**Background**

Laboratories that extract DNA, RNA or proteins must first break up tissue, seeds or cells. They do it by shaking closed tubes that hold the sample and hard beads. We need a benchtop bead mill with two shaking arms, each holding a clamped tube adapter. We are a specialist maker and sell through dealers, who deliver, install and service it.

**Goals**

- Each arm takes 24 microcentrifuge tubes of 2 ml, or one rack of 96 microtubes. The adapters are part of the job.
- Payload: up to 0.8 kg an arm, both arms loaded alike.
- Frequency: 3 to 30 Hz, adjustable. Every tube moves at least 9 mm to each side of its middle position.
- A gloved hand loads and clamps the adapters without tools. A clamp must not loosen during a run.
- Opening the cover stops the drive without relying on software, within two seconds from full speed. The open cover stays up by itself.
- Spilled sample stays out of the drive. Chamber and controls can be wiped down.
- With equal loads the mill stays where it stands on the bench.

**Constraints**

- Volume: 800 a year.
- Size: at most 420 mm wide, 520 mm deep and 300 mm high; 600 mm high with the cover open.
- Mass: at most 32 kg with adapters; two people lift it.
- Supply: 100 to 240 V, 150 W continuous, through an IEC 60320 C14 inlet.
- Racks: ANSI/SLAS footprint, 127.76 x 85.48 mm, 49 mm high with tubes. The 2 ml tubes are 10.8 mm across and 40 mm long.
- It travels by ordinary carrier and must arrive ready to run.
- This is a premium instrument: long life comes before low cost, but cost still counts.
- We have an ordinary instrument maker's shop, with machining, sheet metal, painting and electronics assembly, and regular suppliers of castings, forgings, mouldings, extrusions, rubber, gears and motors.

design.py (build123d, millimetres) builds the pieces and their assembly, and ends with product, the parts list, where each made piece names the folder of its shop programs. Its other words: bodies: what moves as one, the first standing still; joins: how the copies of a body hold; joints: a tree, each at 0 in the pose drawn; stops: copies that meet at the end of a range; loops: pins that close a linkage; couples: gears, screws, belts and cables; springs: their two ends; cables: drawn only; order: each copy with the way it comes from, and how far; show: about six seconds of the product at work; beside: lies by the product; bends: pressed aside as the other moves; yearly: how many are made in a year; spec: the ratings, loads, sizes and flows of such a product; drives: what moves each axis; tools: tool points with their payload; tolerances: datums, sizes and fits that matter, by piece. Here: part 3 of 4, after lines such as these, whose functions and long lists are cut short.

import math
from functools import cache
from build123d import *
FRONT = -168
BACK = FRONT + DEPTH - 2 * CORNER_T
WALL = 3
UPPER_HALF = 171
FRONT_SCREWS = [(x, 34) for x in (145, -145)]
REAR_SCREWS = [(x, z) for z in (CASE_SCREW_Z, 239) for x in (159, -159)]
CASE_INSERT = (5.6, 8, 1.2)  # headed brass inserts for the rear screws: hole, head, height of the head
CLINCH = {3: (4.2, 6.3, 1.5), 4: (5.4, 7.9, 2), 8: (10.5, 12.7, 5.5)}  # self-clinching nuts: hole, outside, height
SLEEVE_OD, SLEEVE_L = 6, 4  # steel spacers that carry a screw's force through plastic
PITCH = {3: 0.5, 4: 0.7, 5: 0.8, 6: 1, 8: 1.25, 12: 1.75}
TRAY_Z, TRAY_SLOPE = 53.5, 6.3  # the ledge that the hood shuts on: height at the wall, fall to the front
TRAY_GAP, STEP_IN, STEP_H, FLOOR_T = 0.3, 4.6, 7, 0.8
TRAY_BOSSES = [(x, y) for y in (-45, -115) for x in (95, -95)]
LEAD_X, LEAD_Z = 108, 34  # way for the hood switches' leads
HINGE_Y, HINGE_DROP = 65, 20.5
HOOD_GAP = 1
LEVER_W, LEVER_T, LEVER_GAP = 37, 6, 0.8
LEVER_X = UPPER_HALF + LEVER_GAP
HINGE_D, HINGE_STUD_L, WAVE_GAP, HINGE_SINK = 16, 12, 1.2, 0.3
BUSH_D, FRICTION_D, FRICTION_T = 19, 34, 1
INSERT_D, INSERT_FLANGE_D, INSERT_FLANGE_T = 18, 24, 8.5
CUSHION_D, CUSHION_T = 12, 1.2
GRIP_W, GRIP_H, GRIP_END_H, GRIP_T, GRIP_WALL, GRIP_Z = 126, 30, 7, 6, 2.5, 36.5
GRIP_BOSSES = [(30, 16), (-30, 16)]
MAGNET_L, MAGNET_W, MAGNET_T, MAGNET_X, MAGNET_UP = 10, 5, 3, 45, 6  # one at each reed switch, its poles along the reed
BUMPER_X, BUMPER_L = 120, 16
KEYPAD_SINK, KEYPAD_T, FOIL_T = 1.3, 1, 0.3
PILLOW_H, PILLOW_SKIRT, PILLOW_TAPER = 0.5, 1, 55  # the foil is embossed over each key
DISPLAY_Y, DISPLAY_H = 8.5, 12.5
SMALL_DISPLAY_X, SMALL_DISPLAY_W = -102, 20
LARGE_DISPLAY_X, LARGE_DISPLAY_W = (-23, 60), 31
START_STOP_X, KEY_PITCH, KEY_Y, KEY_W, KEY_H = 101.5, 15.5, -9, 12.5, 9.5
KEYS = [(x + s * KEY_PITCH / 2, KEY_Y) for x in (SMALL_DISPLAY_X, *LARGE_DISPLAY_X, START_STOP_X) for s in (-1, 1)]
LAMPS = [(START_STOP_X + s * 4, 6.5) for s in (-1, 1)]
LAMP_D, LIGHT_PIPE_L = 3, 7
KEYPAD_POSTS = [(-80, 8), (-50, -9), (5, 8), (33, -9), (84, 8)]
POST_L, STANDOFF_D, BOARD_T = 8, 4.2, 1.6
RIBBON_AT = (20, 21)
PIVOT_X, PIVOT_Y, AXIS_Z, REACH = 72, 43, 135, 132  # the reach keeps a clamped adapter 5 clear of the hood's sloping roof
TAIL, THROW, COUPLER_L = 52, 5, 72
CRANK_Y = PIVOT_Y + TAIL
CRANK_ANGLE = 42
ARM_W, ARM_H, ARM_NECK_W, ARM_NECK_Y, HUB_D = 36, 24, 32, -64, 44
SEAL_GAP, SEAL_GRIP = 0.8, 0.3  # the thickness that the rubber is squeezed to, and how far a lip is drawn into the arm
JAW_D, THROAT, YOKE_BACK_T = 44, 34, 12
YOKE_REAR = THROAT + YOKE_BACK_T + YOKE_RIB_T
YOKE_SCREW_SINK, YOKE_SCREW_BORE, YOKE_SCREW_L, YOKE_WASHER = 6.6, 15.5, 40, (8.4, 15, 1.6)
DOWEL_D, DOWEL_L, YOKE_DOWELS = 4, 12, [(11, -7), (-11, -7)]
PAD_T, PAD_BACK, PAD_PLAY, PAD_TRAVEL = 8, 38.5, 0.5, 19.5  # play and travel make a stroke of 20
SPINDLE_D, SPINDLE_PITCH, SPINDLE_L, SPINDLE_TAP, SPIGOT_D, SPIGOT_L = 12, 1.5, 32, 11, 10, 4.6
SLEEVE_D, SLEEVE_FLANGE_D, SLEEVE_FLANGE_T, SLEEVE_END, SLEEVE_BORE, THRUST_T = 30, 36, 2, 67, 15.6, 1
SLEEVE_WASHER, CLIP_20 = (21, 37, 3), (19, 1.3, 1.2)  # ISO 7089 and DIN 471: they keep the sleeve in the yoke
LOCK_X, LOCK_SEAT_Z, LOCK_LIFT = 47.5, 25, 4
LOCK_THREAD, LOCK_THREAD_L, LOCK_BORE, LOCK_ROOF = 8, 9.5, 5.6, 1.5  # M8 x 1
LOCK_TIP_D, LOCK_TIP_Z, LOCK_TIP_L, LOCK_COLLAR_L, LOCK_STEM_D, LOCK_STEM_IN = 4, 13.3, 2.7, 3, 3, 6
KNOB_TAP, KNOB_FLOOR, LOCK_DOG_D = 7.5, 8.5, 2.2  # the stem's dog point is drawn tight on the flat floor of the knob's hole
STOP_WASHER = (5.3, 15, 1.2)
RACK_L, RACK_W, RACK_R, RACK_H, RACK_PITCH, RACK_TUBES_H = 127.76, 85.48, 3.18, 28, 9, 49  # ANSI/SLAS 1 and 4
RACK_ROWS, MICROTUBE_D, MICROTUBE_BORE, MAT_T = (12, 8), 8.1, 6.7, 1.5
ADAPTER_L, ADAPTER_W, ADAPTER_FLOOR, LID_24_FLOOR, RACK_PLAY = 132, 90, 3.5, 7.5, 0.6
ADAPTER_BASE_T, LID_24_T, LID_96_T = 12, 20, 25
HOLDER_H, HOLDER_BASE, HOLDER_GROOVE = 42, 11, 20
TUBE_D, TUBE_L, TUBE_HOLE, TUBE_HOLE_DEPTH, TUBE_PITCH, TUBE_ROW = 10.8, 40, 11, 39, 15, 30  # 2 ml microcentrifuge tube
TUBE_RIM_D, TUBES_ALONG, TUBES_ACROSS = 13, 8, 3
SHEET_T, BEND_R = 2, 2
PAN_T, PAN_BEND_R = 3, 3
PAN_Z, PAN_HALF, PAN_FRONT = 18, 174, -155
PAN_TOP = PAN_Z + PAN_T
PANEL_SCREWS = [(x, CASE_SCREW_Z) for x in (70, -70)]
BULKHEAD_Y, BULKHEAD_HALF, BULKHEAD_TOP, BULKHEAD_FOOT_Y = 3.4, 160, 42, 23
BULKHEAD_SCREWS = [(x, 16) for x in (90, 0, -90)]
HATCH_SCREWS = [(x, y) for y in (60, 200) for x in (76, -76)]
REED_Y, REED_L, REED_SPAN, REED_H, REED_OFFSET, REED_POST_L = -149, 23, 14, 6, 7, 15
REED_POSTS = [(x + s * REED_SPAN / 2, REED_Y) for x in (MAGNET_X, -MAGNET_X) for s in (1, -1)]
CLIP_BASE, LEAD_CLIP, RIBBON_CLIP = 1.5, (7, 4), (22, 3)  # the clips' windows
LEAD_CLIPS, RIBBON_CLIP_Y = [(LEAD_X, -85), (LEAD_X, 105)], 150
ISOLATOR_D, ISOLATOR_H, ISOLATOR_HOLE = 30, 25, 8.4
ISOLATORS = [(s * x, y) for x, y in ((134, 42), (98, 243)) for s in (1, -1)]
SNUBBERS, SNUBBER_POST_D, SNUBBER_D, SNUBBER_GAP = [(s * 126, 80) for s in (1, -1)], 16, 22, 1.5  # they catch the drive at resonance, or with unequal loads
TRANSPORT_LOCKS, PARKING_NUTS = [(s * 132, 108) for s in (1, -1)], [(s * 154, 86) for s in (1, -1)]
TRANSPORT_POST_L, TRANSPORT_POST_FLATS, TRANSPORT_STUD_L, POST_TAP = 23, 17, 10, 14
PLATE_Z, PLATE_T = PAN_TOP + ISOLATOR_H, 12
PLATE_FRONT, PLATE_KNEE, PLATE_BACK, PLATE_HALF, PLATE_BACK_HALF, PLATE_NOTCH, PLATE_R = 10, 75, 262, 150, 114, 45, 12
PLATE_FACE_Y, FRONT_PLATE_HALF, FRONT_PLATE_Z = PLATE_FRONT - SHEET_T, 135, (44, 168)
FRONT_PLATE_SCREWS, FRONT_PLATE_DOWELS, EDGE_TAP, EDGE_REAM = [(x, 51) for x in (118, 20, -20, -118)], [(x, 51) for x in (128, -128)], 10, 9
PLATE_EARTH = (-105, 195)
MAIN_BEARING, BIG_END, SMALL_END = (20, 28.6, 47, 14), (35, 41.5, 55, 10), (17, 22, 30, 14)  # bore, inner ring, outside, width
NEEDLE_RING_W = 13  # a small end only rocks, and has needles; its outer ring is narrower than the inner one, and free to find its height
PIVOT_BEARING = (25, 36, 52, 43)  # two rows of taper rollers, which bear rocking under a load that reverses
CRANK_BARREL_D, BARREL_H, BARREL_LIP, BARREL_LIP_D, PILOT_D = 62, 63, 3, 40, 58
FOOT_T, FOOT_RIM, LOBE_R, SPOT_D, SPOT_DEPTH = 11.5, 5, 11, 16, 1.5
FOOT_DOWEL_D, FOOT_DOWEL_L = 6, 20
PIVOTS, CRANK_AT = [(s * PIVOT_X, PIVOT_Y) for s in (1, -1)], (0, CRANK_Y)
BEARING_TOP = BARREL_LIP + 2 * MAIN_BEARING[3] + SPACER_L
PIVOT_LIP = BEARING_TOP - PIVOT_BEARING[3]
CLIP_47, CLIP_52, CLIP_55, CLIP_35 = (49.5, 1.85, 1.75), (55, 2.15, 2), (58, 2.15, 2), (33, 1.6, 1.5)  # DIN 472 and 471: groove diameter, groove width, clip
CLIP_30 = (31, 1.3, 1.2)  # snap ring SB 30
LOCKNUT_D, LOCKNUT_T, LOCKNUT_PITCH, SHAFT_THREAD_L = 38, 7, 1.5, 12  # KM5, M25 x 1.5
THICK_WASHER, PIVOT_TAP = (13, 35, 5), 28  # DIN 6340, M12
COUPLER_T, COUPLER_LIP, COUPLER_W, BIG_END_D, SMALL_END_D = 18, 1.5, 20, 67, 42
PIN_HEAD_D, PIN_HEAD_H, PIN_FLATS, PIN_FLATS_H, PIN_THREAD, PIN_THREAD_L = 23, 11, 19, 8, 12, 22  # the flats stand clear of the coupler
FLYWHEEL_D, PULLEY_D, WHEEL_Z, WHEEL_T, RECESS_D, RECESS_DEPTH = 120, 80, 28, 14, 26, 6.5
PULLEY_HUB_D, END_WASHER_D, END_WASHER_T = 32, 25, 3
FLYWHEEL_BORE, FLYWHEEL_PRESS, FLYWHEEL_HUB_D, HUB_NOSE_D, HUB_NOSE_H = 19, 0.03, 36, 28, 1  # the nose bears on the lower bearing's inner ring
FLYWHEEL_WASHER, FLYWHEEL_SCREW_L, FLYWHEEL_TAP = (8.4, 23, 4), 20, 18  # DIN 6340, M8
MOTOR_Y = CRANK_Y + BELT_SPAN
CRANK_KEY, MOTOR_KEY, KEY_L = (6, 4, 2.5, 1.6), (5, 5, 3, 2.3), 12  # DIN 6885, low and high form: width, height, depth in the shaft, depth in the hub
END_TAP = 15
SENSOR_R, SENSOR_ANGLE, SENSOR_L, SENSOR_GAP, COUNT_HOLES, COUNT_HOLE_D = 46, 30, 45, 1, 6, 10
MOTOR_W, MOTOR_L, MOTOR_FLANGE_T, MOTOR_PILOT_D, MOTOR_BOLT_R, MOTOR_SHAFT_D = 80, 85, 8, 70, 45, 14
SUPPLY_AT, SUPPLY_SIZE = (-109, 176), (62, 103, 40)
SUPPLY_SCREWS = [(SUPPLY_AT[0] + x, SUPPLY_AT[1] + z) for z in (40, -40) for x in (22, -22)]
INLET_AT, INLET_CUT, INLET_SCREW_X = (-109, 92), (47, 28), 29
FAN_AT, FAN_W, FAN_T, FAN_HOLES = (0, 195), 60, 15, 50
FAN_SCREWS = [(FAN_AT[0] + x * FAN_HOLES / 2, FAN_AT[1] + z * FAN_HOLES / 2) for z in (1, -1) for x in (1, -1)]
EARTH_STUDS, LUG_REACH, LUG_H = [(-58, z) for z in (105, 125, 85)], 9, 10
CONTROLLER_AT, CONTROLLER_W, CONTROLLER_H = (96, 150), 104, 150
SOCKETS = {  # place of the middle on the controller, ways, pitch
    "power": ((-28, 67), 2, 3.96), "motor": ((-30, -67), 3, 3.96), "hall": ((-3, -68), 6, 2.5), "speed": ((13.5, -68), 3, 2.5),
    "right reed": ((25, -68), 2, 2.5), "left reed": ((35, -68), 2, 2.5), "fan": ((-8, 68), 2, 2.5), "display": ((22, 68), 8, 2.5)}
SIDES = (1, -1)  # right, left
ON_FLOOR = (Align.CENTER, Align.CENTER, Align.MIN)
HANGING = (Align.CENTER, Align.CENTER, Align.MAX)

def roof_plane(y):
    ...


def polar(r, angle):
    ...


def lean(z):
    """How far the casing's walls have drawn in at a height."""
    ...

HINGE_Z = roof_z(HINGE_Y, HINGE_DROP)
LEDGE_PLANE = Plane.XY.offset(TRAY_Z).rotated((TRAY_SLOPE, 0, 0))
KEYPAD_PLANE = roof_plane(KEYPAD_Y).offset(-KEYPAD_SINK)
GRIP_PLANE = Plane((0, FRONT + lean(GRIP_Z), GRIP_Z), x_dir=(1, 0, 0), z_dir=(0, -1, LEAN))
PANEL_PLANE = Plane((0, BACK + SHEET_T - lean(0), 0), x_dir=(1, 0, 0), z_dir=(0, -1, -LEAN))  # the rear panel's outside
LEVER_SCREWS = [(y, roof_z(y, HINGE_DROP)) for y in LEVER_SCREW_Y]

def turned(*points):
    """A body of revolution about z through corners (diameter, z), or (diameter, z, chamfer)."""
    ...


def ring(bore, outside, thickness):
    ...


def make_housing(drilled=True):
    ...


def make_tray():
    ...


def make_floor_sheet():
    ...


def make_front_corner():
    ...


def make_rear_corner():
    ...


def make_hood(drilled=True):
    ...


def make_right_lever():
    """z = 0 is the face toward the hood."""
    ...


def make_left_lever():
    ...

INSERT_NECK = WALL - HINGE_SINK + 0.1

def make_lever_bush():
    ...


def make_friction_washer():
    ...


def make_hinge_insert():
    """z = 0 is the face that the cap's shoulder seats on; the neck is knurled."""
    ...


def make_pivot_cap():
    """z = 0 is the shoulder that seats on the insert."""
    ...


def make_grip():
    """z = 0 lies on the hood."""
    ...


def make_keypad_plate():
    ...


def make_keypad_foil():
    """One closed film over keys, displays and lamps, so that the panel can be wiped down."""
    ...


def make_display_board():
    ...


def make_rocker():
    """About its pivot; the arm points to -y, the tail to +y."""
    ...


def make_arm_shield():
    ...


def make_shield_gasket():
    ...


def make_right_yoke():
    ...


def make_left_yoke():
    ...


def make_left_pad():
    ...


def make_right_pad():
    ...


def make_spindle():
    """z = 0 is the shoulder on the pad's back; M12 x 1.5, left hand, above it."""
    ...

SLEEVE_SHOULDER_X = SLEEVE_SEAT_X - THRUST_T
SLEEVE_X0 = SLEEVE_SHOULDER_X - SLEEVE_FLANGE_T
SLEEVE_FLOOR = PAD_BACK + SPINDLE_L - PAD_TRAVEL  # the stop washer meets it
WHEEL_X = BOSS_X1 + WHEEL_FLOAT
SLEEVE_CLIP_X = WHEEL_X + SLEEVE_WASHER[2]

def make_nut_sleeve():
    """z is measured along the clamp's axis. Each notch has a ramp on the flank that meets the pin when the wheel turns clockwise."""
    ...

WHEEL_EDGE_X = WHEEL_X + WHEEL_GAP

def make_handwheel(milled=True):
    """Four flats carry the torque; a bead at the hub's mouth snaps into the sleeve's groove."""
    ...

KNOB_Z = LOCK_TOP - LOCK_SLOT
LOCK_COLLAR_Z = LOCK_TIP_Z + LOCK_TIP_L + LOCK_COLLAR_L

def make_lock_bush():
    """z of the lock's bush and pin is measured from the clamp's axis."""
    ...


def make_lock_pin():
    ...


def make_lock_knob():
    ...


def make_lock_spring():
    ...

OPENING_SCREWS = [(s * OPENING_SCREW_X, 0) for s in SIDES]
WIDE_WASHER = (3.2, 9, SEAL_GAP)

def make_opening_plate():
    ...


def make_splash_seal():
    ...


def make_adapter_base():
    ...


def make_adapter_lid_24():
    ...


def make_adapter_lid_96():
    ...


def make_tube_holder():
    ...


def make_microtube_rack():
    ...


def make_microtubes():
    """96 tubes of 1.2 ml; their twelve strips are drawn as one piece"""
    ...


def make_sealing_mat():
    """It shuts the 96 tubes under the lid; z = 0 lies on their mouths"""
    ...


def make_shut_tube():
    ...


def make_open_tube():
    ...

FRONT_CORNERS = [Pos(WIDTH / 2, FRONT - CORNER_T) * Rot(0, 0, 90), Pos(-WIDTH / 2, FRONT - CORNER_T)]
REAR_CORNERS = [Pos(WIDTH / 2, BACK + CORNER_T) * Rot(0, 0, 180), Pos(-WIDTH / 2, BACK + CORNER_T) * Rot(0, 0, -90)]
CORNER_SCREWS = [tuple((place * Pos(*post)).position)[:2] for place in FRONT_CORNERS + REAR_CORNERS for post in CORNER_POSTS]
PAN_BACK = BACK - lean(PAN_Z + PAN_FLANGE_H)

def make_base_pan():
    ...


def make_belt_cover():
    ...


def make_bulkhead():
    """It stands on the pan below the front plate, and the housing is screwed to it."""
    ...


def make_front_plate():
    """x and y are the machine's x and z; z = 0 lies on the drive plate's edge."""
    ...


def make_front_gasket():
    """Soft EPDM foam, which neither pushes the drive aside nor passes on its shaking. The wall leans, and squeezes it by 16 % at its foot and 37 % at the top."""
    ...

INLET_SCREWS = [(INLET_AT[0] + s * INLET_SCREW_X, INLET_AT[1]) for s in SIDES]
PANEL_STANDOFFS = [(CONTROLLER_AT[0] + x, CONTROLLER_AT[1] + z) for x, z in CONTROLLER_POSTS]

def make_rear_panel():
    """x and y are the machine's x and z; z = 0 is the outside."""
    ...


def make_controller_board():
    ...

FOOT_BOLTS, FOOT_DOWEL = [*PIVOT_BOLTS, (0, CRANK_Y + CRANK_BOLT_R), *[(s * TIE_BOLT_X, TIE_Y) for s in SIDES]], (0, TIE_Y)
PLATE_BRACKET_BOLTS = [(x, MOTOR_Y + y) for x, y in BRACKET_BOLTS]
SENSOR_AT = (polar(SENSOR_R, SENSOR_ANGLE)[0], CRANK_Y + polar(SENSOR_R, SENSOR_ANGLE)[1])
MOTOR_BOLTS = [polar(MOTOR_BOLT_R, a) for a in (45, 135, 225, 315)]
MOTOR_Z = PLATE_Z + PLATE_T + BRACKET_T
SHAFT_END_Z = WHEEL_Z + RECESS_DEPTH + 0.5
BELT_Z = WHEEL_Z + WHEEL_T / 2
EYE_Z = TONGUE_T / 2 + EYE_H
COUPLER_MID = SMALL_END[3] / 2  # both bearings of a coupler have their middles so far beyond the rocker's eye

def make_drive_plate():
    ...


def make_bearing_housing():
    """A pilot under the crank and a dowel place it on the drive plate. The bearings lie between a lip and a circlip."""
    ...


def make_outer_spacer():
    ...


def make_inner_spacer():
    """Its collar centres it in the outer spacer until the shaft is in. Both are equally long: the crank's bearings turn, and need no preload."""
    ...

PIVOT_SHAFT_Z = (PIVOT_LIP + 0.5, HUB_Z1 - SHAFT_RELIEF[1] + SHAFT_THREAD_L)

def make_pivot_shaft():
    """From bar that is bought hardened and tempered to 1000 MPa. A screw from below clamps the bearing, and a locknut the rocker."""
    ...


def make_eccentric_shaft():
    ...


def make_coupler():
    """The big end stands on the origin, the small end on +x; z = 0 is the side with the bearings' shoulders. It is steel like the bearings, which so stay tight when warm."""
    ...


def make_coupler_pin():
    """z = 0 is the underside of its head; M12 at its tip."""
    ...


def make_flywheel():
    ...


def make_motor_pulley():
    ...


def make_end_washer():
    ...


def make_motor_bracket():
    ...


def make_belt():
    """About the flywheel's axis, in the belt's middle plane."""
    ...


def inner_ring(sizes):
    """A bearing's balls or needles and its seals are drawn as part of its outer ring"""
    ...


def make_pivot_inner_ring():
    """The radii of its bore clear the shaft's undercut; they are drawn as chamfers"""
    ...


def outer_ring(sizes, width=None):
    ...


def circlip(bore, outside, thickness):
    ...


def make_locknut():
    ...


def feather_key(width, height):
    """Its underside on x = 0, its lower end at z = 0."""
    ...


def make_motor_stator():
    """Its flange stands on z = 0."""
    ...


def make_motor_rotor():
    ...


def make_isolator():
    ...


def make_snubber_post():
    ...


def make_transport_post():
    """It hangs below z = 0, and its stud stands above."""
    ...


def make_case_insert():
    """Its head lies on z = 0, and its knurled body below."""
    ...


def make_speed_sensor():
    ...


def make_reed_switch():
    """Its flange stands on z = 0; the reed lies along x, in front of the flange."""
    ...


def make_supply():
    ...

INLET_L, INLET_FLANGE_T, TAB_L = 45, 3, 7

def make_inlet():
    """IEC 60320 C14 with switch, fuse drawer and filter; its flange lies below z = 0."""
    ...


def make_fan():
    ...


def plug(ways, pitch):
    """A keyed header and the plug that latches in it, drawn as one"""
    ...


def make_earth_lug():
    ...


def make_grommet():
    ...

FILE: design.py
def cable_clip(width, height):
    """Stands on z = 0; the cable runs along y, and slips in from the side."""
    with BuildPart() as clip:
        Box(width + 9, 13, CLIP_BASE, align=ON_FLOOR)
        Box(width + 3, 6, height + 2 * CLIP_BASE, align=ON_FLOOR)
        with Locations((0, 0, CLIP_BASE)):
            Box(width, 6, height, align=ON_FLOOR, mode=Mode.SUBTRACT)
            Box(width, 6, 0.8, align=(Align.MIN, Align.CENTER, Align.MIN), mode=Mode.SUBTRACT)
    return clip.part


DISPLAY_T = POST_L - 0.1


def block(length, width, height):
    with BuildPart() as piece:
        Box(length, width, height, align=ON_FLOOR)
    return piece.part


def make_key():
    with BuildPart() as key:
        Box(6, 6, 4, align=ON_FLOOR)
        with BuildSketch(Plane.XY.offset(4)):
            RectangleRounded(KEY_W, KEY_H, 1)
        extrude(amount=POST_L + PILLOW_H - 4)
    return key.part


def screw(d, length, head_d, head_h, key, domed=False):
    with BuildPart() as piece:
        top = [(head_d, 0.15 * head_h), (0.88 * head_d, 0.45 * head_h), (0.65 * head_d, 0.8 * head_h), (1.25 * key, head_h)] if domed else [(head_d, head_h, head_h / 10)]
        add(turned((0, -length), (d, -length, d / 10), (d, 0), (head_d, 0), *top, (0, head_h)))
        with BuildSketch(Plane.XY.offset(head_h)):
            RegularPolygon(key / 2, 6, major_radius=False)
        extrude(amount=-0.55 * head_h, mode=Mode.SUBTRACT)
    return piece.part


def cap_screw(d, length):
    head, key = {5: (8.5, 4), 6: (10, 5), 8: (13, 6), 12: (18, 10)}[d]
    return screw(d, length, head, d, key)


def button_screw(d, length):
    head, key = {3: (5.7, 2), 4: (7.6, 2.5), 5: (9.5, 3), 6: (10.5, 4)}[d]
    return screw(d, length, head, 0.55 * d, key, domed=True)


def tapping_screw(d, length):
    with BuildPart() as piece:
        add(turned((0, -length), (0.2 * d, -length), (d, 0.8 * d - length), (d, 0), (1.9 * d, 0), (1.9 * d, 0.48 * d), (1.24 * d, 0.83 * d), (0, 0.83 * d)))
        for angle in (0, 90):
            with Locations((0, 0, 0.83 * d)):
                Box(d, 0.2 * d, 0.5 * d, rotation=(0, 0, angle), align=HANGING, mode=Mode.SUBTRACT)
    return piece.part


def nut(d, flats, height, collar=0):
    with BuildPart() as piece:
        with BuildSketch():
            RegularPolygon(flats / 2, 6, major_radius=False)
        extrude(amount=height)
        add(turned((0, 0), (flats, 0), (1.2 * flats, 0.08 * flats), (1.2 * flats, height), (0, height)), mode=Mode.INTERSECT)
        if collar:
            with Locations((0, 0, height)):
                Cone(0.47 * flats, 0.4 * flats, collar, align=ON_FLOOR)
        Hole(d / 2)
    return piece.part


def clinch_nut(d, bite=0):
    """The serrated collar that bites into the sheet is drawn as a plain shank"""
    hole, outside, height = CLINCH[d]
    return turned((d, -0.9), (hole + bite, -0.9), (hole + bite, 0), (outside, 0), (outside, height), (d, height))


def stud(d, length):
    return turned((0, 0), (d, 0), (d, length, d / 10), (0, length))


def dowel(d, length, edge=0.4):
    return turned((0, 0), (d, 0, edge), (d, length, edge), (0, length))


# ---- Places
def eccentric(side):
    x, y = polar(side * THROW, CRANK_ANGLE)
    return Vector(x, CRANK_Y + y)


def swing(side):
    """The angle of an arm about z, from the triangle of tail, coupler and eccentric."""
    reach = eccentric(side) - Vector(side * PIVOT_X, PIVOT_Y)
    inside = math.acos((TAIL ** 2 + reach.length ** 2 - COUPLER_L ** 2) / (2 * TAIL * reach.length))
    return math.degrees(math.atan2(reach.Y, reach.X) - side * inside) - 90


def arm(side):
    return Pos(side * PIVOT_X, PIVOT_Y, AXIS_Z) * Rot(0, 0, swing(side))


def clamp(side):
    return arm(side) * Pos(0, -REACH, 0)


def along_clamp(side, x, way=1):
    """A place on a clamp's axis, z outward (or inward), x down."""
    return clamp(side) * Plane((side * x, 0, 0), x_dir=(0, 0, -1), z_dir=(side * way, 0, 0)).location


def lock(side, z=0):
    return clamp(side) * Pos(side * LOCK_X, 0, z)


def across(side, x, y=HINGE_Y, z=HINGE_Z, way=1):
    """A place on one side of the casing, z outward (or inward), y up."""
    return Plane((side * x, y, z), x_dir=(0, side * way, 0), z_dir=(side * way, 0, 0)).location


def facing_front(x, y, z):
    return Plane((x, y, z), x_dir=(1, 0, 0), z_dir=(0, -1, 0)).location


def keypad(x=0, y=0, z=0):
    return KEYPAD_PLANE.location * Pos(x, y, z)


FLIP = Rot(180, 0, 0)
DISPLAY_BOARD_TOP = KEYPAD_T - POST_L

STACK_24, STACK_96 = ADAPTER_FLOOR + HOLDER_H + LID_24_FLOOR, RACK_TUBES_H + MAT_T + 2 * ADAPTER_FLOOR
ADAPTER_24 = Pos(-315, -166) * Rot(0, 0, 4) * facing_front(0, STACK_24, ADAPTER_W / 2)
ADAPTER_96 = Pos(2, -314) * Rot(0, 0, -40) * facing_front(0, STACK_96, ADAPTER_W / 2)
IN_POCKET = Pos(0, -RACK_PLAY / 2, ADAPTER_FLOOR)
LOOSE_HOLDER = Pos(-265, -266) * Rot(0, 0, -21)
LOOSE_RACK = Pos(-108, -316) * Rot(0, 0, -50)
LOOSE_LID_24 = Pos(-290, -40, LID_24_T) * Rot(0, 0, 5) * FLIP  # the second lids lie on their rims
LOOSE_LID_96 = Pos(-292, 72, LID_96_T) * Rot(0, 0, -3) * FLIP
TUBE_TILT = math.degrees(math.atan((TUBE_RIM_D - TUBE_D) / 2 / (TUBE_L - 5.2)))
LYING_TUBES = [Pos(x, y, TUBE_RIM_D / 2 + 0.04) * Rot(0, 0, angle + 90) * Rot(90 + TUBE_TILT, 0, 0) for x, y, angle in ((-357, -319, 20), (-323, -338, 28))]
CRANK = Pos(0, CRANK_Y, 0) * Rot(0, 0, CRANK_ANGLE)
MOTOR = Pos(0, MOTOR_Y, 0)
BEARING_ZS = (BARREL_LIP, BEARING_TOP - MAIN_BEARING[3])
*PIVOT_BARRELS, CRANK_BARREL = [Pos(x, y, PLATE_Z) for x, y in (*PIVOTS, CRANK_AT)]
MAIN_BEARINGS = [CRANK_BARREL * Pos(0, 0, z) for z in BEARING_ZS]
PIVOT_BEARINGS = [place * Pos(0, 0, PIVOT_LIP) for place in PIVOT_BARRELS]
SPACERS = CRANK_BARREL * Pos(0, 0, BARREL_LIP + MAIN_BEARING[3])
PLATE_TOP = PLATE_Z + PLATE_T
LUGS = [*[PANEL_PLANE.location * Pos(x, z, SHEET_T) for x, z in EARTH_STUDS], Pos(*PLATE_EARTH, PLATE_TOP) * Rot(0, 0, 180)]


def pin_at(side):
    return (arm(side) * Pos(0, TAIL, 0)).position


def coupler(side, x=0, z=0):
    """A place on a coupler: x from the big end, z from the rocker's eye. The right one lies above the tails, the left one below."""
    start = eccentric(side) + Vector(0, 0, AXIS_Z)
    return Plane(start, x_dir=pin_at(side) - start, z_dir=(0, 0, side)).location * Pos(x, 0, EYE_Z + z)


def panel(x, z, inward=0):
    return PANEL_PLANE.location * Pos(x, z, inward)


def socket(name):
    (x, z), _, _ = SOCKETS[name]
    return panel(CONTROLLER_AT[0] + x, CONTROLLER_AT[1] + z, POST_L + BOARD_T)


RIBBON_PLUG = keypad(*RIBBON_AT, DISPLAY_BOARD_TOP - BOARD_T) * FLIP
OPENINGS = [facing_front(s * PIVOT_X, PLATE_FACE_Y, AXIS_Z) for s in SIDES]
RIBBON_CLIP_AT = roof_plane(RIBBON_CLIP_Y).offset(-WALL - 0.01).location * Pos(RIBBON_AT[0], 0) * FLIP
REED_Z = PAN_Z + REED_POST_L
SENSOR_Z = WHEEL_Z + WHEEL_T + SENSOR_GAP
BUMPER_Y = (FRONT + lean(GRIP_Z) + WALL / 2) / math.cos(math.radians(TRAY_SLOPE))


def at(piece, places):
    return [place * piece for place in places]


if __name__ == "__main__":
    m3x6, m3x8, m4x8, m4x10 = button_screw(3, 6), button_screw(3, 8), button_screw(4, 8), button_screw(4, 10)
    m8x12, m8_washer, wide_washer, key = cap_screw(8, 12), ring(8.4, 16, 1.6), ring(*WIDE_WASHER), make_key()
    m3_lock_nut, m4_clinch_nut, thick_washer, locating_pin = nut(3, 5.5, 2.4, 1.6), clinch_nut(4), ring(*THICK_WASHER), dowel(DOWEL_D, DOWEL_L)
    assembly = Compound(children=[
        Pos(0, 0, PAN_Z) * make_base_pan(),  # Base pan-1
        Pos(0, 0, PAN_Z - SHEET_T) * make_belt_cover(),  # Belt cover-1
        *at(m4x8, [Pos(x, y, PAN_Z - SHEET_T) * FLIP for x, y in HATCH_SCREWS]),  # Cover screw
        *at(m4_clinch_nut, [Pos(x, y, PAN_TOP) for x, y in CORNER_SCREWS + HATCH_SCREWS] + [facing_front(x, PAN_BACK - PAN_T, z) for x, z in PANEL_SCREWS]),  # Pan nut
        Location() * make_housing(),  # Housing-1
        Location() * make_tray(),  # Tray-1
        LEDGE_PLANE.offset(STEP_H).location * make_floor_sheet(),  # Floor sheet-1
        Location() * make_bulkhead(),  # Bulkhead-1
        *at(m4_clinch_nut, [Pos(x, y, PAN_TOP + SHEET_T) for x, y in BULKHEAD_SCREWS] + [facing_front(x, BULKHEAD_Y + SHEET_T, z) * FLIP for x, z in FRONT_SCREWS]),  # Bulkhead nut
        panel(0, 0) * make_rear_panel(),  # Rear panel-1
        *at(make_case_insert(), [panel(x, z, SHEET_T + WALL) for x, z in REAR_SCREWS]),  # Case insert
        *at(make_front_corner(), FRONT_CORNERS),  # Front corner
        *at(make_rear_corner(), REAR_CORNERS),  # Rear corner
        *at(ring(4.2, SLEEVE_OD, SLEEVE_L), [Pos(x, y, PAN_Z) * FLIP for x, y in CORNER_SCREWS]),  # Corner sleeve
        *at(ring(4.3, 9, 0.8), [Pos(x, y, PAN_Z - SLEEVE_L) * FLIP for x, y in CORNER_SCREWS]),  # Corner washer
        *at(button_screw(4, 12), [Pos(x, y, PAN_Z - SLEEVE_L - 0.8) * FLIP for x, y in CORNER_SCREWS]),  # Corner screw
        *at(m4x10, [facing_front(x, lean(z), z) for x, z in FRONT_SCREWS]),  # Case screw
        *at(m4x8, [facing_front(x, BACK + SHEET_T - lean(z), z) * FLIP for x, z in PANEL_SCREWS] + [panel(x, z) * FLIP for x, z in REAR_SCREWS]),  # Panel screw
        *at(m4x8, [Pos(x, y, PAN_Z) * FLIP for x, y in BULKHEAD_SCREWS]),  # Bulkhead screw
        *at(tapping_screw(4.2, 13), [Pos(x, y, PAN_Z) * FLIP for x, y in TRAY_BOSSES]),  # Tray screw
        facing_front(0, PLATE_FRONT, 0) * make_front_plate(),  # Front plate-1
        facing_front(0, PLATE_FACE_Y, 0) * make_front_gasket(),  # Front gasket-1
        *at(m4x10, [facing_front(x, PLATE_FACE_Y, z) for x, z in FRONT_PLATE_SCREWS]),  # Front plate screw
        *at(locating_pin, [facing_front(x, PLATE_FRONT + EDGE_REAM, z) for x, z in FRONT_PLATE_DOWELS]),  # Front plate dowel
        *at(make_splash_seal(), OPENINGS),  # Splash seal
        *at(make_opening_plate(), [place * Pos(0, 0, SEAL_GAP) for place in OPENINGS]),  # Opening plate
        *at(stud(3, 10), [place * Pos(x, y, SEAL_GAP + SHEET_T) * FLIP for place in OPENINGS for x, y in OPENING_SCREWS]),  # Opening stud
        *at(wide_washer, [place * Pos(x, y) for place in OPENINGS for x, y in OPENING_SCREWS]),  # Seal spacer
        *at(m3_lock_nut, [place * Pos(x, y, -SHEET_T) * FLIP for place in OPENINGS for x, y in OPENING_SCREWS]),  # Opening nut
        facing_front(LEAD_X, BULKHEAD_Y + SHEET_T, LEAD_Z) * make_grommet(),  # Grommet-1
        *at(block(BUMPER_L, WALL, HOOD_GAP), [LEDGE_PLANE.location * Pos(s * BUMPER_X, BUMPER_Y) for s in SIDES]),  # Bumper

        Location() * make_hood(),  # Hood-1
        GRIP_PLANE.location * make_grip(),  # Grip-1
        *at(block(MAGNET_L, MAGNET_W, MAGNET_T), [GRIP_PLANE.location * Pos(s * MAGNET_X, MAGNET_UP, GRIP_T - GRIP_WALL - MAGNET_T) for s in SIDES]),  # Magnet
        *at(wide_washer, [GRIP_PLANE.location * Pos(x, y, -WALL) * FLIP for x, y in GRIP_BOSSES]),  # Grip washer
        *at(tapping_screw(2.9, 6.5), [GRIP_PLANE.location * Pos(x, y, -WALL - 0.8) * FLIP for x, y in GRIP_BOSSES]),  # Grip screw
        across(1, LEVER_X) * make_right_lever(),  # Right lever-1
        across(-1, LEVER_X) * make_left_lever(),  # Left lever-1
        *at(ring(SLEEVE_OD, CUSHION_D, CUSHION_T), [across(s, LEVER_X, y, z, -1) for s in SIDES for y, z in LEVER_SCREWS]),  # Lever cushion
        *at(ring(3.2, SLEEVE_OD, SLEEVE_L), [across(s, LEVER_X, y, z, -1) for s in SIDES for y, z in LEVER_SCREWS]),  # Lever sleeve
        *at(wide_washer, [across(s, LEVER_X - SLEEVE_L, y, z, -1) for s in SIDES for y, z in LEVER_SCREWS]),  # Lever washer
        *at(m3x8, [across(s, LEVER_X - SLEEVE_L - WIDE_WASHER[2], y, z, -1) for s in SIDES for y, z in LEVER_SCREWS]),  # Lever screw
        *at(make_lever_bush(), [across(s, LEVER_X + 0.1) for s in SIDES]),  # Lever bush
        *at(make_friction_washer(), [across(s, LEVER_X - FRICTION_T) for s in SIDES]),  # Friction washer
        *at(ring(17, 30, WAVE_GAP - 0.1), [across(s, LEVER_X + LEVER_T + 0.05) for s in SIDES]),  # Wave washer
        *at(make_hinge_insert(), [across(s, UPPER_HALF - HINGE_SINK) for s in SIDES]),  # Hinge insert
        *at(make_pivot_cap(), [across(s, UPPER_HALF - HINGE_SINK) * Rot(0, 0, 112) for s in SIDES]),  # Pivot cap

        keypad() * make_keypad_plate(),  # Keypad plate-1
        keypad(z=KEYPAD_T) * make_keypad_foil(),  # Keypad foil-1
        keypad(z=DISPLAY_BOARD_TOP - BOARD_T) * make_display_board(),  # Display board-1
        *at(ring(3, STANDOFF_D, POST_L), [keypad(x, y, KEYPAD_T) * FLIP for x, y in KEYPAD_POSTS]),  # Keypad standoff
        *at(m3x6, [keypad(x, y, DISPLAY_BOARD_TOP - BOARD_T) * FLIP for x, y in KEYPAD_POSTS]),  # Display screw
        keypad(SMALL_DISPLAY_X, DISPLAY_Y, DISPLAY_BOARD_TOP) * block(SMALL_DISPLAY_W, DISPLAY_H, DISPLAY_T),  # Small display-1
        *at(block(LARGE_DISPLAY_W, DISPLAY_H, DISPLAY_T), [keypad(x, DISPLAY_Y, DISPLAY_BOARD_TOP) for x in LARGE_DISPLAY_X]),  # Large display
        *at(key, [keypad(x, y, DISPLAY_BOARD_TOP) for x, y in KEYS[:-1]]),  # Key
        *at(dowel(LAMP_D, LIGHT_PIPE_L), [keypad(x, y, KEYPAD_T - LIGHT_PIPE_L) for x, y in LAMPS]),  # Light pipe
        keypad(*KEYS[-1], DISPLAY_BOARD_TOP) * key,  # Stop key-1

        *at(make_isolator(), [Pos(x, y, PAN_TOP) for x, y in ISOLATORS]),  # Isolator
        *at(m8x12, [Pos(x, y, PAN_Z) * FLIP for x, y in ISOLATORS]),  # Isolator screw
        *at(m8_washer, [Pos(x, y, PLATE_TOP) for x, y in ISOLATORS]),  # Plate washer
        *at(cap_screw(8, 22), [Pos(x, y, PLATE_TOP + 1.6) for x, y in ISOLATORS]),  # Plate screw
        *at(make_snubber_post(), [Pos(x, y, PAN_TOP) for x, y in SNUBBERS]),  # Snubber post
        *at(ring(SNUBBER_POST_D, SNUBBER_D, PLATE_T + 2), [Pos(x, y, PLATE_Z - 1) for x, y in SNUBBERS]),  # Snubber sleeve
        *at(m8x12, [Pos(x, y, PAN_Z) * FLIP for x, y in SNUBBERS]),  # Snubber screw
        *at(make_transport_post(), [Pos(x, y, PLATE_Z) for x, y in TRANSPORT_LOCKS]),  # Transport post
        *at(clinch_nut(8, 0.09), [Pos(x, y, PAN_TOP) for x, y in PARKING_NUTS]),  # Parking nut
        *at(m8_washer, [Pos(x, y, PAN_Z) * FLIP for x, y in PARKING_NUTS]),  # Transport washer
        *at(cap_screw(8, 16), [Pos(x, y, PAN_Z - 1.6) * FLIP for x, y in PARKING_NUTS]),  # Transport screw
        Pos(0, 0, PLATE_Z) * make_drive_plate(),  # Drive plate-1
        Pos(0, 0, PLATE_Z) * make_bearing_housing(),  # Bearing housing-1
        Pos(*FOOT_DOWEL, PLATE_Z) * dowel(FOOT_DOWEL_D, FOOT_DOWEL_L),  # Foot dowel-1
        *at(cap_screw(8, 20), [Pos(x, y, PLATE_TOP + FOOT_T - SPOT_DEPTH) for x, y in FOOT_BOLTS]),  # Flange screw
        *at(inner_ring(MAIN_BEARING), MAIN_BEARINGS),  # Main bearing inner
        *at(outer_ring(MAIN_BEARING), MAIN_BEARINGS),  # Main bearing outer
        SPACERS * make_inner_spacer(),  # Inner spacer-1
        SPACERS * make_outer_spacer(),  # Outer spacer-1
        CRANK_BARREL * Pos(0, 0, BEARING_TOP) * circlip(42, CLIP_47[0], CLIP_47[2]),  # Housing circlip-1
        *at(make_pivot_inner_ring(), PIVOT_BEARINGS),  # Pivot bearing inner
        *at(outer_ring(PIVOT_BEARING), PIVOT_BEARINGS),  # Pivot bearing outer
        *at(circlip(46, CLIP_52[0], CLIP_52[2]), [place * Pos(0, 0, BEARING_TOP) for place in PIVOT_BARRELS]),  # Pivot circlip
        *at(make_pivot_shaft(), [arm(s) * Pos(0, 0, PLATE_Z - AXIS_Z) for s in SIDES]),  # Pivot shaft
        *at(thick_washer, [place * FLIP for place in PIVOT_BEARINGS]),  # Pivot washer
        *at(cap_screw(12, 30), [place * Pos(0, 0, -THICK_WASHER[2]) * FLIP for place in PIVOT_BEARINGS]),  # Pivot screw
        *at(make_locknut(), [arm(s) * Pos(0, 0, ARM_H / 2) for s in SIDES]),  # Locknut
        *at(make_rocker(), [arm(s) for s in SIDES]),  # Rocker
        CRANK * Pos(0, 0, PLATE_Z) * make_eccentric_shaft(),  # Eccentric shaft-1
        *at(make_coupler(), [coupler(s, 0, -COUPLER_LIP) for s in SIDES]),  # Coupler
        *at(inner_ring(BIG_END), [coupler(s, 0, COUPLER_MID - BIG_END[3] / 2) for s in SIDES]),  # Big end inner
        *at(outer_ring(BIG_END), [coupler(s, 0, COUPLER_MID - BIG_END[3] / 2) for s in SIDES]),  # Big end outer
        *at(circlip(47.8, CLIP_55[0], CLIP_55[2]), [coupler(s, 0, COUPLER_MID + BIG_END[3] / 2) for s in SIDES]),  # Big end circlip
        *at(circlip(CLIP_35[0], 39.5, CLIP_35[2]), [coupler(s, 0, COUPLER_MID + BIG_END[3] / 2) for s in SIDES]),  # Eccentric circlip
        *at(inner_ring(SMALL_END), [coupler(s, COUPLER_L) for s in SIDES]),  # Small end inner
        *at(outer_ring(SMALL_END, NEEDLE_RING_W), [coupler(s, COUPLER_L, COUPLER_MID - NEEDLE_RING_W / 2) for s in SIDES]),  # Small end outer
        *at(circlip(28, CLIP_30[0], CLIP_30[2]), [coupler(s, COUPLER_L, COUPLER_MID + NEEDLE_RING_W / 2) for s in SIDES]),  # Small end circlip
        *at(make_coupler_pin(), [coupler(s, COUPLER_L, SMALL_END[3]) for s in SIDES]),  # Coupler pin
        *at(thick_washer, [coupler(s, COUPLER_L, -2 * EYE_Z) * FLIP for s in SIDES]),  # Pin washer
        *at(nut(PIN_THREAD, 18, 10.8, 3.6), [coupler(s, COUPLER_L, -2 * EYE_Z - THICK_WASHER[2]) * FLIP for s in SIDES]),  # Pin nut

        CRANK * Pos(0, 0, WHEEL_Z) * make_flywheel(),  # Flywheel-1
        CRANK * Pos(FLYWHEEL_BORE / 2 - CRANK_KEY[2], 0, WHEEL_Z + RECESS_DEPTH) * feather_key(*CRANK_KEY[:2]),  # Flywheel key-1
        CRANK * Pos(0, 0, WHEEL_Z + RECESS_DEPTH) * FLIP * ring(*FLYWHEEL_WASHER),  # Flywheel washer-1
        CRANK * Pos(0, 0, WHEEL_Z + RECESS_DEPTH - FLYWHEEL_WASHER[2]) * FLIP * screw(8, FLYWHEEL_SCREW_L, 13, 5, 5),  # Flywheel screw-1
        MOTOR * Pos(0, 0, PLATE_TOP) * make_motor_bracket(),  # Motor bracket-1
        *at(ring(6.4, 12, 1.6), [Pos(x, y, MOTOR_Z) for x, y in PLATE_BRACKET_BOLTS]),  # Bracket washer
        *at(cap_screw(6, 20), [Pos(x, y, MOTOR_Z + 1.6) for x, y in PLATE_BRACKET_BOLTS]),  # Bracket screw
        MOTOR * Pos(0, 0, MOTOR_Z) * make_motor_stator(),  # Motor stator-1
        MOTOR * Pos(0, 0, MOTOR_Z) * make_motor_rotor(),  # Motor rotor-1
        *at(ring(5.3, 10, 1), [MOTOR * Pos(x, y, MOTOR_Z + MOTOR_FLANGE_T) for x, y in MOTOR_BOLTS]),  # Motor washer
        *at(cap_screw(5, 14), [MOTOR * Pos(x, y, MOTOR_Z + MOTOR_FLANGE_T + 1) for x, y in MOTOR_BOLTS]),  # Motor screw
        MOTOR * Pos(0, 0, WHEEL_Z) * make_motor_pulley(),  # Motor pulley-1
        MOTOR * Pos(MOTOR_SHAFT_D / 2 - MOTOR_KEY[2], 0, WHEEL_Z + RECESS_DEPTH) * feather_key(*MOTOR_KEY[:2]),  # Pulley key-1
        MOTOR * Pos(0, 0, WHEEL_Z + RECESS_DEPTH) * FLIP * make_end_washer(),  # End washer-1
        MOTOR * Pos(0, 0, WHEEL_Z + RECESS_DEPTH - END_WASHER_T) * FLIP * button_screw(6, 16),  # End screw-1
        Pos(0, CRANK_Y, BELT_Z) * make_belt(),  # Belt-1
        Pos(*SENSOR_AT, SENSOR_Z) * make_speed_sensor(),  # Speed sensor-1
        Pos(*SENSOR_AT, PLATE_TOP) * nut(8, 13, 4),  # Sensor nut-1

        *at(make_arm_shield(), [arm(s) * facing_front(0, 0, 0) for s in SIDES]),  # Arm shield
        *at(make_shield_gasket(), [clamp(s) * facing_front(0, YOKE_REAR, 0) * FLIP for s in SIDES]),  # Shield gasket
        *at(locating_pin, [clamp(s) * facing_front(x, YOKE_REAR + DOWEL_L / 2 + 1, z) for s in SIDES for x, z in YOKE_DOWELS]),  # Yoke dowel
        clamp(1) * make_right_yoke(),  # Right yoke-1
        clamp(-1) * make_left_yoke(),  # Left yoke-1
        *at(ring(*YOKE_WASHER), [clamp(s) * facing_front(0, THROAT + YOKE_SCREW_SINK, 0) for s in SIDES]),  # Yoke washer
        *at(screw(8, YOKE_SCREW_L, 13, 5, 5), [clamp(s) * facing_front(0, THROAT + YOKE_SCREW_SINK - YOKE_WASHER[2], 0) for s in SIDES]),  # Yoke screw
        *at(ring(SLEEVE_D + 0.3, SLEEVE_FLANGE_D, THRUST_T), [along_clamp(s, SLEEVE_SHOULDER_X) for s in SIDES]),  # Thrust washer
        *at(make_nut_sleeve(), [along_clamp(s, 0) for s in SIDES]),  # Nut sleeve
        *at(ring(*SLEEVE_WASHER), [along_clamp(s, WHEEL_X) for s in SIDES]),  # Sleeve washer
        *at(circlip(CLIP_20[0], 23.5, CLIP_20[2]), [along_clamp(s, SLEEVE_CLIP_X) for s in SIDES]),  # Sleeve circlip
        *at(make_handwheel(), [along_clamp(s, WHEEL_EDGE_X) for s in SIDES]),  # Handwheel
        along_clamp(1, PAD_BACK, -1) * make_right_pad(),  # Right pad-1
        along_clamp(-1, PAD_BACK, -1) * make_left_pad(),  # Left pad-1
        *at(make_spindle(), [along_clamp(s, PAD_BACK) for s in SIDES]),  # Spindle
        *at(ring(*STOP_WASHER), [along_clamp(s, PAD_BACK + SPINDLE_L) for s in SIDES]),  # Stop washer
        *at(button_screw(5, 10), [along_clamp(s, PAD_BACK + SPINDLE_L + STOP_WASHER[2]) for s in SIDES]),  # Spindle screw
        *at(make_lock_bush(), [lock(s) for s in SIDES]),  # Lock bush
        *at(make_lock_pin(), [lock(s) for s in SIDES]),  # Lock pin
        *at(make_lock_spring(), [lock(s, LOCK_COLLAR_Z) for s in SIDES]),  # Lock spring
        *at(make_lock_knob(), [lock(s, KNOB_Z) for s in SIDES]),  # Lock knob

        panel(*INLET_AT) * make_inlet(),  # Mains inlet-1
        *at(clinch_nut(3), [panel(x, z, SHEET_T) for x, z in INLET_SCREWS]),  # Inlet nut
        *at(m3x8, [panel(x, z, -INLET_FLANGE_T) * FLIP for x, z in INLET_SCREWS]),  # Inlet screw
        panel(*SUPPLY_AT, SHEET_T) * make_supply(),  # Power supply-1
        *at(m3x6, [panel(x, z) * FLIP for x, z in SUPPLY_SCREWS]),  # Supply screw
        panel(*FAN_AT, SHEET_T) * make_fan(),  # Fan-1
        *at(stud(3, 25), [panel(x, z) for x, z in FAN_SCREWS]),  # Fan stud
        *at(m3_lock_nut, [panel(x, z, SHEET_T + FAN_T) for x, z in FAN_SCREWS]),  # Fan nut
        *at(ring(3, STANDOFF_D, POST_L), [panel(x, z) for x, z in PANEL_STANDOFFS]),  # Controller standoff
        panel(*CONTROLLER_AT, POST_L) * make_controller_board(),  # Controller board-1
        *at(m3x6, [panel(x, z, POST_L + BOARD_T) for x, z in PANEL_STANDOFFS]),  # Controller screw
        socket("power") * plug(*SOCKETS["power"][1:]),  # Power plug-1
        socket("motor") * plug(*SOCKETS["motor"][1:]),  # Motor plug-1
        socket("hall") * plug(*SOCKETS["hall"][1:]),  # Hall plug-1
        socket("speed") * plug(*SOCKETS["speed"][1:]),  # Sensor plug-1
        *at(plug(*SOCKETS["fan"][1:]), [socket("right reed"), socket("left reed"), socket("fan")]),  # Small plug
        *at(plug(*SOCKETS["display"][1:]), [socket("display"), RIBBON_PLUG]),  # Ribbon plug
        *at(stud(4, 12), [panel(x, z) for x, z in EARTH_STUDS]),  # Earth stud
        *at(make_earth_lug(), LUGS),  # Earth lug
        *at(nut(4, 7, 3.2, 1.8), [place * Pos(0, 0, 0.8) for place in LUGS[:-1]]),  # Earth nut
        LUGS[-1] * Pos(0, 0, 0.8) * m4x8,  # Earth screw-1
        *at(make_reed_switch(), [Pos(s * MAGNET_X, REED_Y, REED_Z) for s in SIDES]),  # Hood switch
        *at(ring(3, STANDOFF_D, REED_POST_L), [Pos(x, y, PAN_Z) for x, y in REED_POSTS]),  # Switch standoff
        *at(m3x8, [Pos(x, y, REED_Z + REED_H / 2) for x, y in REED_POSTS]),  # Switch screw
        *at(cable_clip(*LEAD_CLIP), [Pos(x, y, PAN_TOP) for x, y in LEAD_CLIPS]),  # Lead clip
        RIBBON_CLIP_AT * cable_clip(*RIBBON_CLIP),  # Ribbon clip-1

        *at(make_adapter_base(), [ADAPTER_24, ADAPTER_96]),  # Adapter base
        *at(make_adapter_lid_24(), [ADAPTER_24 * Pos(0, 0, STACK_24) * Rot(0, 180, 0), LOOSE_LID_24]),  # Adapter lid 24
        *at(make_adapter_lid_96(), [ADAPTER_96 * Pos(0, 0, STACK_96) * Rot(0, 180, 0), LOOSE_LID_96]),  # Adapter lid 96
        *at(make_tube_holder(), [ADAPTER_24 * IN_POCKET, LOOSE_HOLDER]),  # Tube holder
        *at(make_microtube_rack(), [ADAPTER_96 * IN_POCKET, LOOSE_RACK]),  # Microtube rack
        *at(make_microtubes(), [place * Pos(0, 0, 2) for place in (ADAPTER_96 * IN_POCKET, LOOSE_RACK)]),  # Microtubes
        *at(make_sealing_mat(), [place * Pos(0, 0, RACK_TUBES_H) for place in (ADAPTER_96 * IN_POCKET, LOOSE_RACK)]),  # Sealing mat
        *at(make_open_tube(), LYING_TUBES),  # Open tube
        Pos(-274, -343, 1.2) * make_shut_tube(),  # Shut tube-1
    ])


def copies(piece, *numbers):
    return [f"{piece}-{n}" for n in numbers]


def every(piece, count):
    return copies(piece, *range(1, count + 1))


def made(material, finish, **more):
    return {"material": material, "finish": finish, **more}


def thread(male, d, pitch, start, end):
    return {"male": male, "d": d, "pitch": pitch, "from": list(start), "to": list(end)}


def on_z(male, d, pitch, z0, z1):
    return [thread(male, d, pitch, (0, 0, z0), (0, 0, z1))]


def point(place, x=0, y=0, z=0):
    return [round(v, 3) for v in (place * Pos(x, y, z)).position]


def way(place, x=0, y=0, z=0):
    return [round(v, 5) for v in (place * Pos(x, y, z)).position - place.position]


def put(names, toward=None, travel=40):
    names = [names] if isinstance(names, str) else names
    return {"put": names, "from": list(toward), "travel": travel} if toward else {"put": names}


UP, DOWN, FORE, AFT = (0, 0, 1), (0, 0, -1), (0, -1, 0), (0, 1, 0)
HANDS = [(1, 1, "right"), (2, -1, "left")]  # copy, side, name
SILVER, BLUE, DARK, CLAMP_GREY = "#c3cbd1 paint", "#17499c plastic", "#4c5860 paint", "#6e716c"

MADE = {
    "Housing": made("ABS V0", SILVER), "Tray": made("ABS V0", SILVER), "Hood": made("PC", "clear"), "Grip": made("ABS", BLUE),
    "Front corner": made("TPE", BLUE), "Rear corner": made("TPE", BLUE), "Floor sheet": made("stainless steel 304", "stainless steel"),
    "Base pan": made("mild steel S235", "zinc steel"), "Rear panel": made("steel DC01", "zinc steel"), "Bulkhead": made("steel DC01", "zinc steel"),
    "Opening plate": made("steel DC01", DARK), "Splash seal": made("rubber NBR", "dark grey rubber"), "Arm shield": made("ABS", "#56626a plastic"),
    "Right lever": made("mild steel S235", "#26272b paint"), "Left lever": made("mild steel S235", "#26272b paint"),
    "Lever bush": made("acetal (POM)", "black plastic"), "Friction washer": made("felt", "black felt"),
    "Hinge insert": made("brass C360", "brass", threads=on_z(False, 8, PITCH[8], 0, -INSERT_NECK - INSERT_FLANGE_T)),
    "Pivot cap": made("stainless steel 303", "stainless steel", threads=on_z(True, 8, PITCH[8], -HINGE_STUD_L, 0)),
    "Keypad plate": made("aluminium 5052-H32", "aluminium"), "Keypad foil": made("PET", "clear"),
    "Display board": made("FR4", "green"), "Controller board": made("FR4", "green"),
    "Drive plate": made("mild steel S235", "zinc steel"), "Motor bracket": made("mild steel S235", "zinc steel"), "Bearing housing": made("cast iron", "blackened steel"),
    "Inner spacer": made("mild steel S235", "blackened steel"), "Outer spacer": made("mild steel S235", "blackened steel"),
    "Pivot shaft": made("alloy steel 42CrMo4", "steel", threads=on_z(True, PIVOT_BEARING[0], LOCKNUT_PITCH, PIVOT_SHAFT_Z[1], PIVOT_SHAFT_Z[1] - SHAFT_THREAD_L)),
    "Eccentric shaft": made("alloy steel 42CrMo4", "steel"), "Coupler pin": made("alloy steel 42CrMo4", "steel"),
    "Rocker": made("aluminium 7075-T6", "aluminium"), "Coupler": made("mild steel S235", "blackened steel"),
    "Flywheel": made("steel C45", "blackened steel"), "Motor pulley": made("aluminium 6061-T6", "aluminium"), "End washer": made("mild steel S235", "zinc steel"),
    "Right yoke": made("aluminium 7075-T73", f"{CLAMP_GREY} aluminium", threads=[thread(False, LOCK_THREAD, 1, (LOCK_X, 0, LOCK_SEAT_Z), (LOCK_X, 0, SLEEVE_D / 2))]),
    "Left yoke": made("aluminium 7075-T73", f"{CLAMP_GREY} aluminium", threads=[thread(False, LOCK_THREAD, 1, (-LOCK_X, 0, LOCK_SEAT_Z), (-LOCK_X, 0, SLEEVE_D / 2))]),
    "Right pad": made("stainless steel 304", f"{CLAMP_GREY} steel"), "Left pad": made("stainless steel 304", f"{CLAMP_GREY} steel"), "Handwheel": made("PA6", "#1c5db4 plastic"),
    "Spindle": made("stainless steel 303", "stainless steel", threads=on_z(True, SPINDLE_D, SPINDLE_PITCH, 0, SPINDLE_L)),
    "Nut sleeve": made("phosphor bronze", "bronze", threads=on_z(False, SPINDLE_D, SPINDLE_PITCH, SLEEVE_X0, SLEEVE_FLOOR)),
    "Lock bush": made("stainless steel 303", "stainless steel", threads=on_z(True, LOCK_THREAD, 1, LOCK_SEAT_Z - LOCK_THREAD_L, LOCK_SEAT_Z)),
    "Lock pin": made("stainless steel 420", "stainless steel", threads=on_z(True, LOCK_STEM_D, PITCH[3], KNOB_Z, KNOB_Z + LOCK_STEM_IN)),
    "Lock knob": made("stainless steel 303", "stainless steel", threads=on_z(False, LOCK_STEM_D, PITCH[3], 0, KNOB_TAP)),
    "Lock spring": made("stainless steel 304", "stainless steel"),
    "Adapter base": made("aluminium 6061-T6", "aluminium"), "Adapter lid 24": made("aluminium 6061-T6", "aluminium"), "Adapter lid 96": made("aluminium 6061-T6", "aluminium"),
    "Tube holder": made("acetal (POM)", "white plastic"), "Belt cover": made("steel DC01", "zinc steel"), "Shield gasket": made("silicone", "dark grey rubber"),
    "Front plate": made("steel DC01", DARK), "Front gasket": made("foam", "dark grey foam"),
}

STANDARD = {
    "ISO7380 M3x6": ["Display screw", "Supply screw", "Controller screw"], "ISO7380 M3x8": ["Lever screw", "Inlet screw", "Switch screw"], "ISO7380 M4x10": ["Case screw", "Front plate screw"],
    "ISO7380 M4x8": ["Cover screw", "Panel screw", "Bulkhead screw", "Earth screw"], "ISO7380 M4x12": ["Corner screw"], "ISO7380 M5x10": ["Spindle screw"], "ISO7380 M6x16": ["End screw"],
    "ISO4762 M5x14": ["Motor screw"], "ISO4762 M6x20": ["Bracket screw"], "ISO4762 M8x12": ["Isolator screw", "Snubber screw"], "ISO4762 M8x16": ["Transport screw"],
    "ISO4762 M8x20": ["Flange screw"], "ISO4762 M8x22": ["Plate screw"], "ISO4762 M12x30": ["Pivot screw"],
    "TAPPING 2.9x6.5": ["Grip screw"], "TAPPING 4.2x13": ["Tray screw"],
    "ISO7089 M4": ["Corner washer"], "ISO7089 M5": ["Motor washer"], "ISO7089 M6": ["Bracket washer"], "ISO7089 M8": ["Plate washer", "Transport washer"],
    "ISO10511 M3": ["Opening nut", "Fan nut"], "ISO10511 M4": ["Earth nut"], "ISO7040 M12": ["Pin nut"], "ISO4035 M8x1": ["Sensor nut"], "ISO2338 4x12": ["Yoke dowel", "Front plate dowel"], "ISO2338 6x20": ["Foot dowel"],
    "STANDOFF M3x8": ["Keypad standoff", "Controller standoff"], "STANDOFF M3x15": ["Switch standoff"], "CLINCH M3": ["Inlet nut"], "CLINCH M4": ["Pan nut", "Bulkhead nut"],
    "STUD M3x10": ["Opening stud"], "STUD M3x25": ["Fan stud"], "STUD M4x12": ["Earth stud"],
}


def bought(name, material, finish, grams, **more):
    return {"bought": name, "material": material, "finish": finish, "grams": grams, **more}


MOTOR_NAME = "brushless DC motor 80 frame, 48 V 120 W 3000 rpm 0.38 N m, with Hall sensors and thermistor"
PIVOT_BEARING_NAME = "double-row taper roller bearing 25 x 52 x 43, sealed, preloaded when clamped, with anti-fretting grease"
# The four bearings that turn with the crank have shields or seals that don't rub, and room for the fits of both rings.
MAIN_BEARING_NAME = "ball bearing 6204-2Z C3, 20 x 47 x 14, shielded, greased for life"
BIG_END_NAME = "ball bearing 6907-2RZ C4, 35 x 55 x 10, with non-contact seals, greased for life"
SMALL_END_NAME = "needle roller bearing NA4903-2RS, 17 x 30 x 14, with anti-fretting grease"
RACK_NAME = "rack of 96 collection microtubes 1.2 ml, ANSI/SLAS footprint"
BOUGHT = {
    "Motor stator": bought(MOTOR_NAME, "aluminium", "black paint", 1500),
    "Motor rotor": bought(MOTOR_NAME, "steel", "steel", 600, threads=on_z(False, 6, PITCH[6], SHAFT_END_Z - MOTOR_Z, SHAFT_END_Z - MOTOR_Z + END_TAP + 1)),
    "Belt": bought("ribbed belt 4 PJ 559", "rubber", "black rubber", 19),
    "Main bearing inner": bought(MAIN_BEARING_NAME, "steel", "steel", 36), "Main bearing outer": bought(MAIN_BEARING_NAME, "steel", "steel", 72),
    "Big end inner": bought(BIG_END_NAME, "steel", "steel", 27), "Big end outer": bought(BIG_END_NAME, "steel", "steel", 50),
    "Small end inner": bought(SMALL_END_NAME, "steel", "steel", 16), "Small end outer": bought(SMALL_END_NAME, "steel", "steel", 24),
    "Housing circlip": bought("circlip DIN 472 47 x 1.75", "spring steel", "blackened steel", 7, flexible=True),
    "Pivot bearing inner": bought(PIVOT_BEARING_NAME, "steel", "steel", 150), "Pivot bearing outer": bought(PIVOT_BEARING_NAME, "steel", "steel", 210),
    "Pivot circlip": bought("circlip DIN 472 52 x 2", "spring steel", "blackened steel", 8, flexible=True),
    # The two rings of a big end turn past each other in one plane, so neither has lugs.
    "Big end circlip": bought("spiral circlip without lugs for bore 55, 47.8 x 58 x 2", "spring steel", "blackened steel", 12, flexible=True),
    "Eccentric circlip": bought("spiral circlip without lugs for shaft 35, 33 x 39.5 x 1.5", "spring steel", "blackened steel", 4, flexible=True),
    "Small end circlip": bought("snap ring without lugs SB 30 for bore 30, 28 x 31 x 1.2", "spring steel", "blackened steel", 1.3, flexible=True),
    "Sleeve circlip": bought("circlip DIN 471 20 x 1.2, stainless", "stainless spring steel 301", "stainless steel", 1.3, flexible=True),
    "Sleeve washer": bought("washer ISO 7089 21 x 37 x 3 A2", "stainless steel", "stainless steel", 17),
    "Thrust washer": bought("PTFE washer 30.3 x 36 x 1, glass-filled", "PTFE", "white plastic", 0.7),
    "Yoke washer": bought("washer ISO 7092 8.4 x 15 x 1.6, 300 HV", "steel", "zinc steel", 1.5),
    **{name: bought("hardened washer DIN 6340 13 x 35 x 5", "steel", "blackened steel", 32) for name in ("Pin washer", "Pivot washer")},
    "Locknut": bought("self-locking shaft nut KM5 M25 x 1.5", "steel", "steel", 28, threads=on_z(False, PIVOT_BEARING[0], LOCKNUT_PITCH, 0, LOCKNUT_T)),
    "Snubber post": bought("round spacer post 16 x 40, M8 female", "steel", "zinc steel", 57, threads=on_z(False, 8, PITCH[8], 0, POST_TAP)),
    "Snubber sleeve": bought("rubber sleeve 16 x 22 x 14, 70 Shore", "rubber NBR", "black rubber", 3),
    "Transport post": bought("hexagon spacer M8 x 23, 17 across flats, male and female", "steel", "zinc steel", 44,
                             threads=on_z(True, 8, PITCH[8], TRANSPORT_STUD_L, 0) + on_z(False, 8, PITCH[8], -TRANSPORT_POST_L, POST_TAP - TRANSPORT_POST_L)),
    "Parking nut": bought("self-clinching nut M8 for hole 10.5", "steel", "zinc steel", 3.6, threads=on_z(False, 8, PITCH[8], -0.9, CLINCH[8][2])),
    "Case insert": bought("headed press-in insert M4 for hole 5.6, knurled", "brass", "brass", 0.7, threads=on_z(False, 4, PITCH[4], 0.1 - WALL, CASE_INSERT[2])),
    "Flywheel washer": bought("hardened washer DIN 6340 8.4 x 23 x 4", "steel", "blackened steel", 11),
    "Flywheel screw": bought("low head cap screw DIN 7984 M8 x 20, 10.9", "steel", "zinc steel", 11, threads=on_z(True, 8, PITCH[8], 0, -FLYWHEEL_SCREW_L)),
    "Flywheel key": bought("parallel key DIN 6885-3 A 6 x 4 x 12", "steel", "steel", 2), "Pulley key": bought("parallel key DIN 6885 A 5 x 5 x 12", "steel", "steel", 2),
    "Isolator": bought("bonded rubber mount 30 x 25, M8 female both ends, 55 Shore, high-damping compound", "rubber NR", "black rubber", 40, threads=on_z(False, 8, PITCH[8], 0, 11) + on_z(False, 8, PITCH[8], ISOLATOR_H, ISOLATOR_H - 11)),
    "Yoke screw": bought("low head cap screw DIN 7984 M8 x 40, 10.9", "steel", "zinc steel", 18, threads=on_z(True, 8, PITCH[8], 22 - YOKE_SCREW_L, -YOKE_SCREW_L)),
    **{name: bought("washer ISO 7093 3.2 x 9 x 0.8 A2", "stainless steel", "stainless steel", 0.35) for name in ("Grip washer", "Lever washer", "Seal spacer")},
    "Lever sleeve": bought("spacer 3.2 x 6 x 4 A2", "stainless steel", "stainless steel", 0.6), "Corner sleeve": bought("spacer 4.2 x 6 x 4", "steel", "zinc steel", 0.45),
    "Magnet": bought("block magnet N42 10 x 5 x 3, magnetised along its length", "neodymium", "nickel", 1.1),
    "Lead clip": bought("self-adhesive cable clip for 7 x 4 mm", "PA6", "white plastic", 0.5), "Ribbon clip": bought("self-adhesive flat cable clip for 22 mm", "PA6", "white plastic", 1),
    "Stop washer": bought("washer ISO 7093 5.3 x 15 x 1.2 A2", "stainless steel", "stainless steel", 1.5),
    "Lever cushion": bought("rubber washer 6 x 12 x 1.2", "rubber EPDM", "black rubber", 0.1), "Bumper": bought("self-adhesive rubber bumper 16 x 3 x 1", "rubber EPDM", "grey rubber", 0.1),
    "Wave washer": bought("wave spring washer 17 x 30 x 0.4, free height 2, 250 N at 1.2", "spring steel", "steel", 1.5, flexible=True),
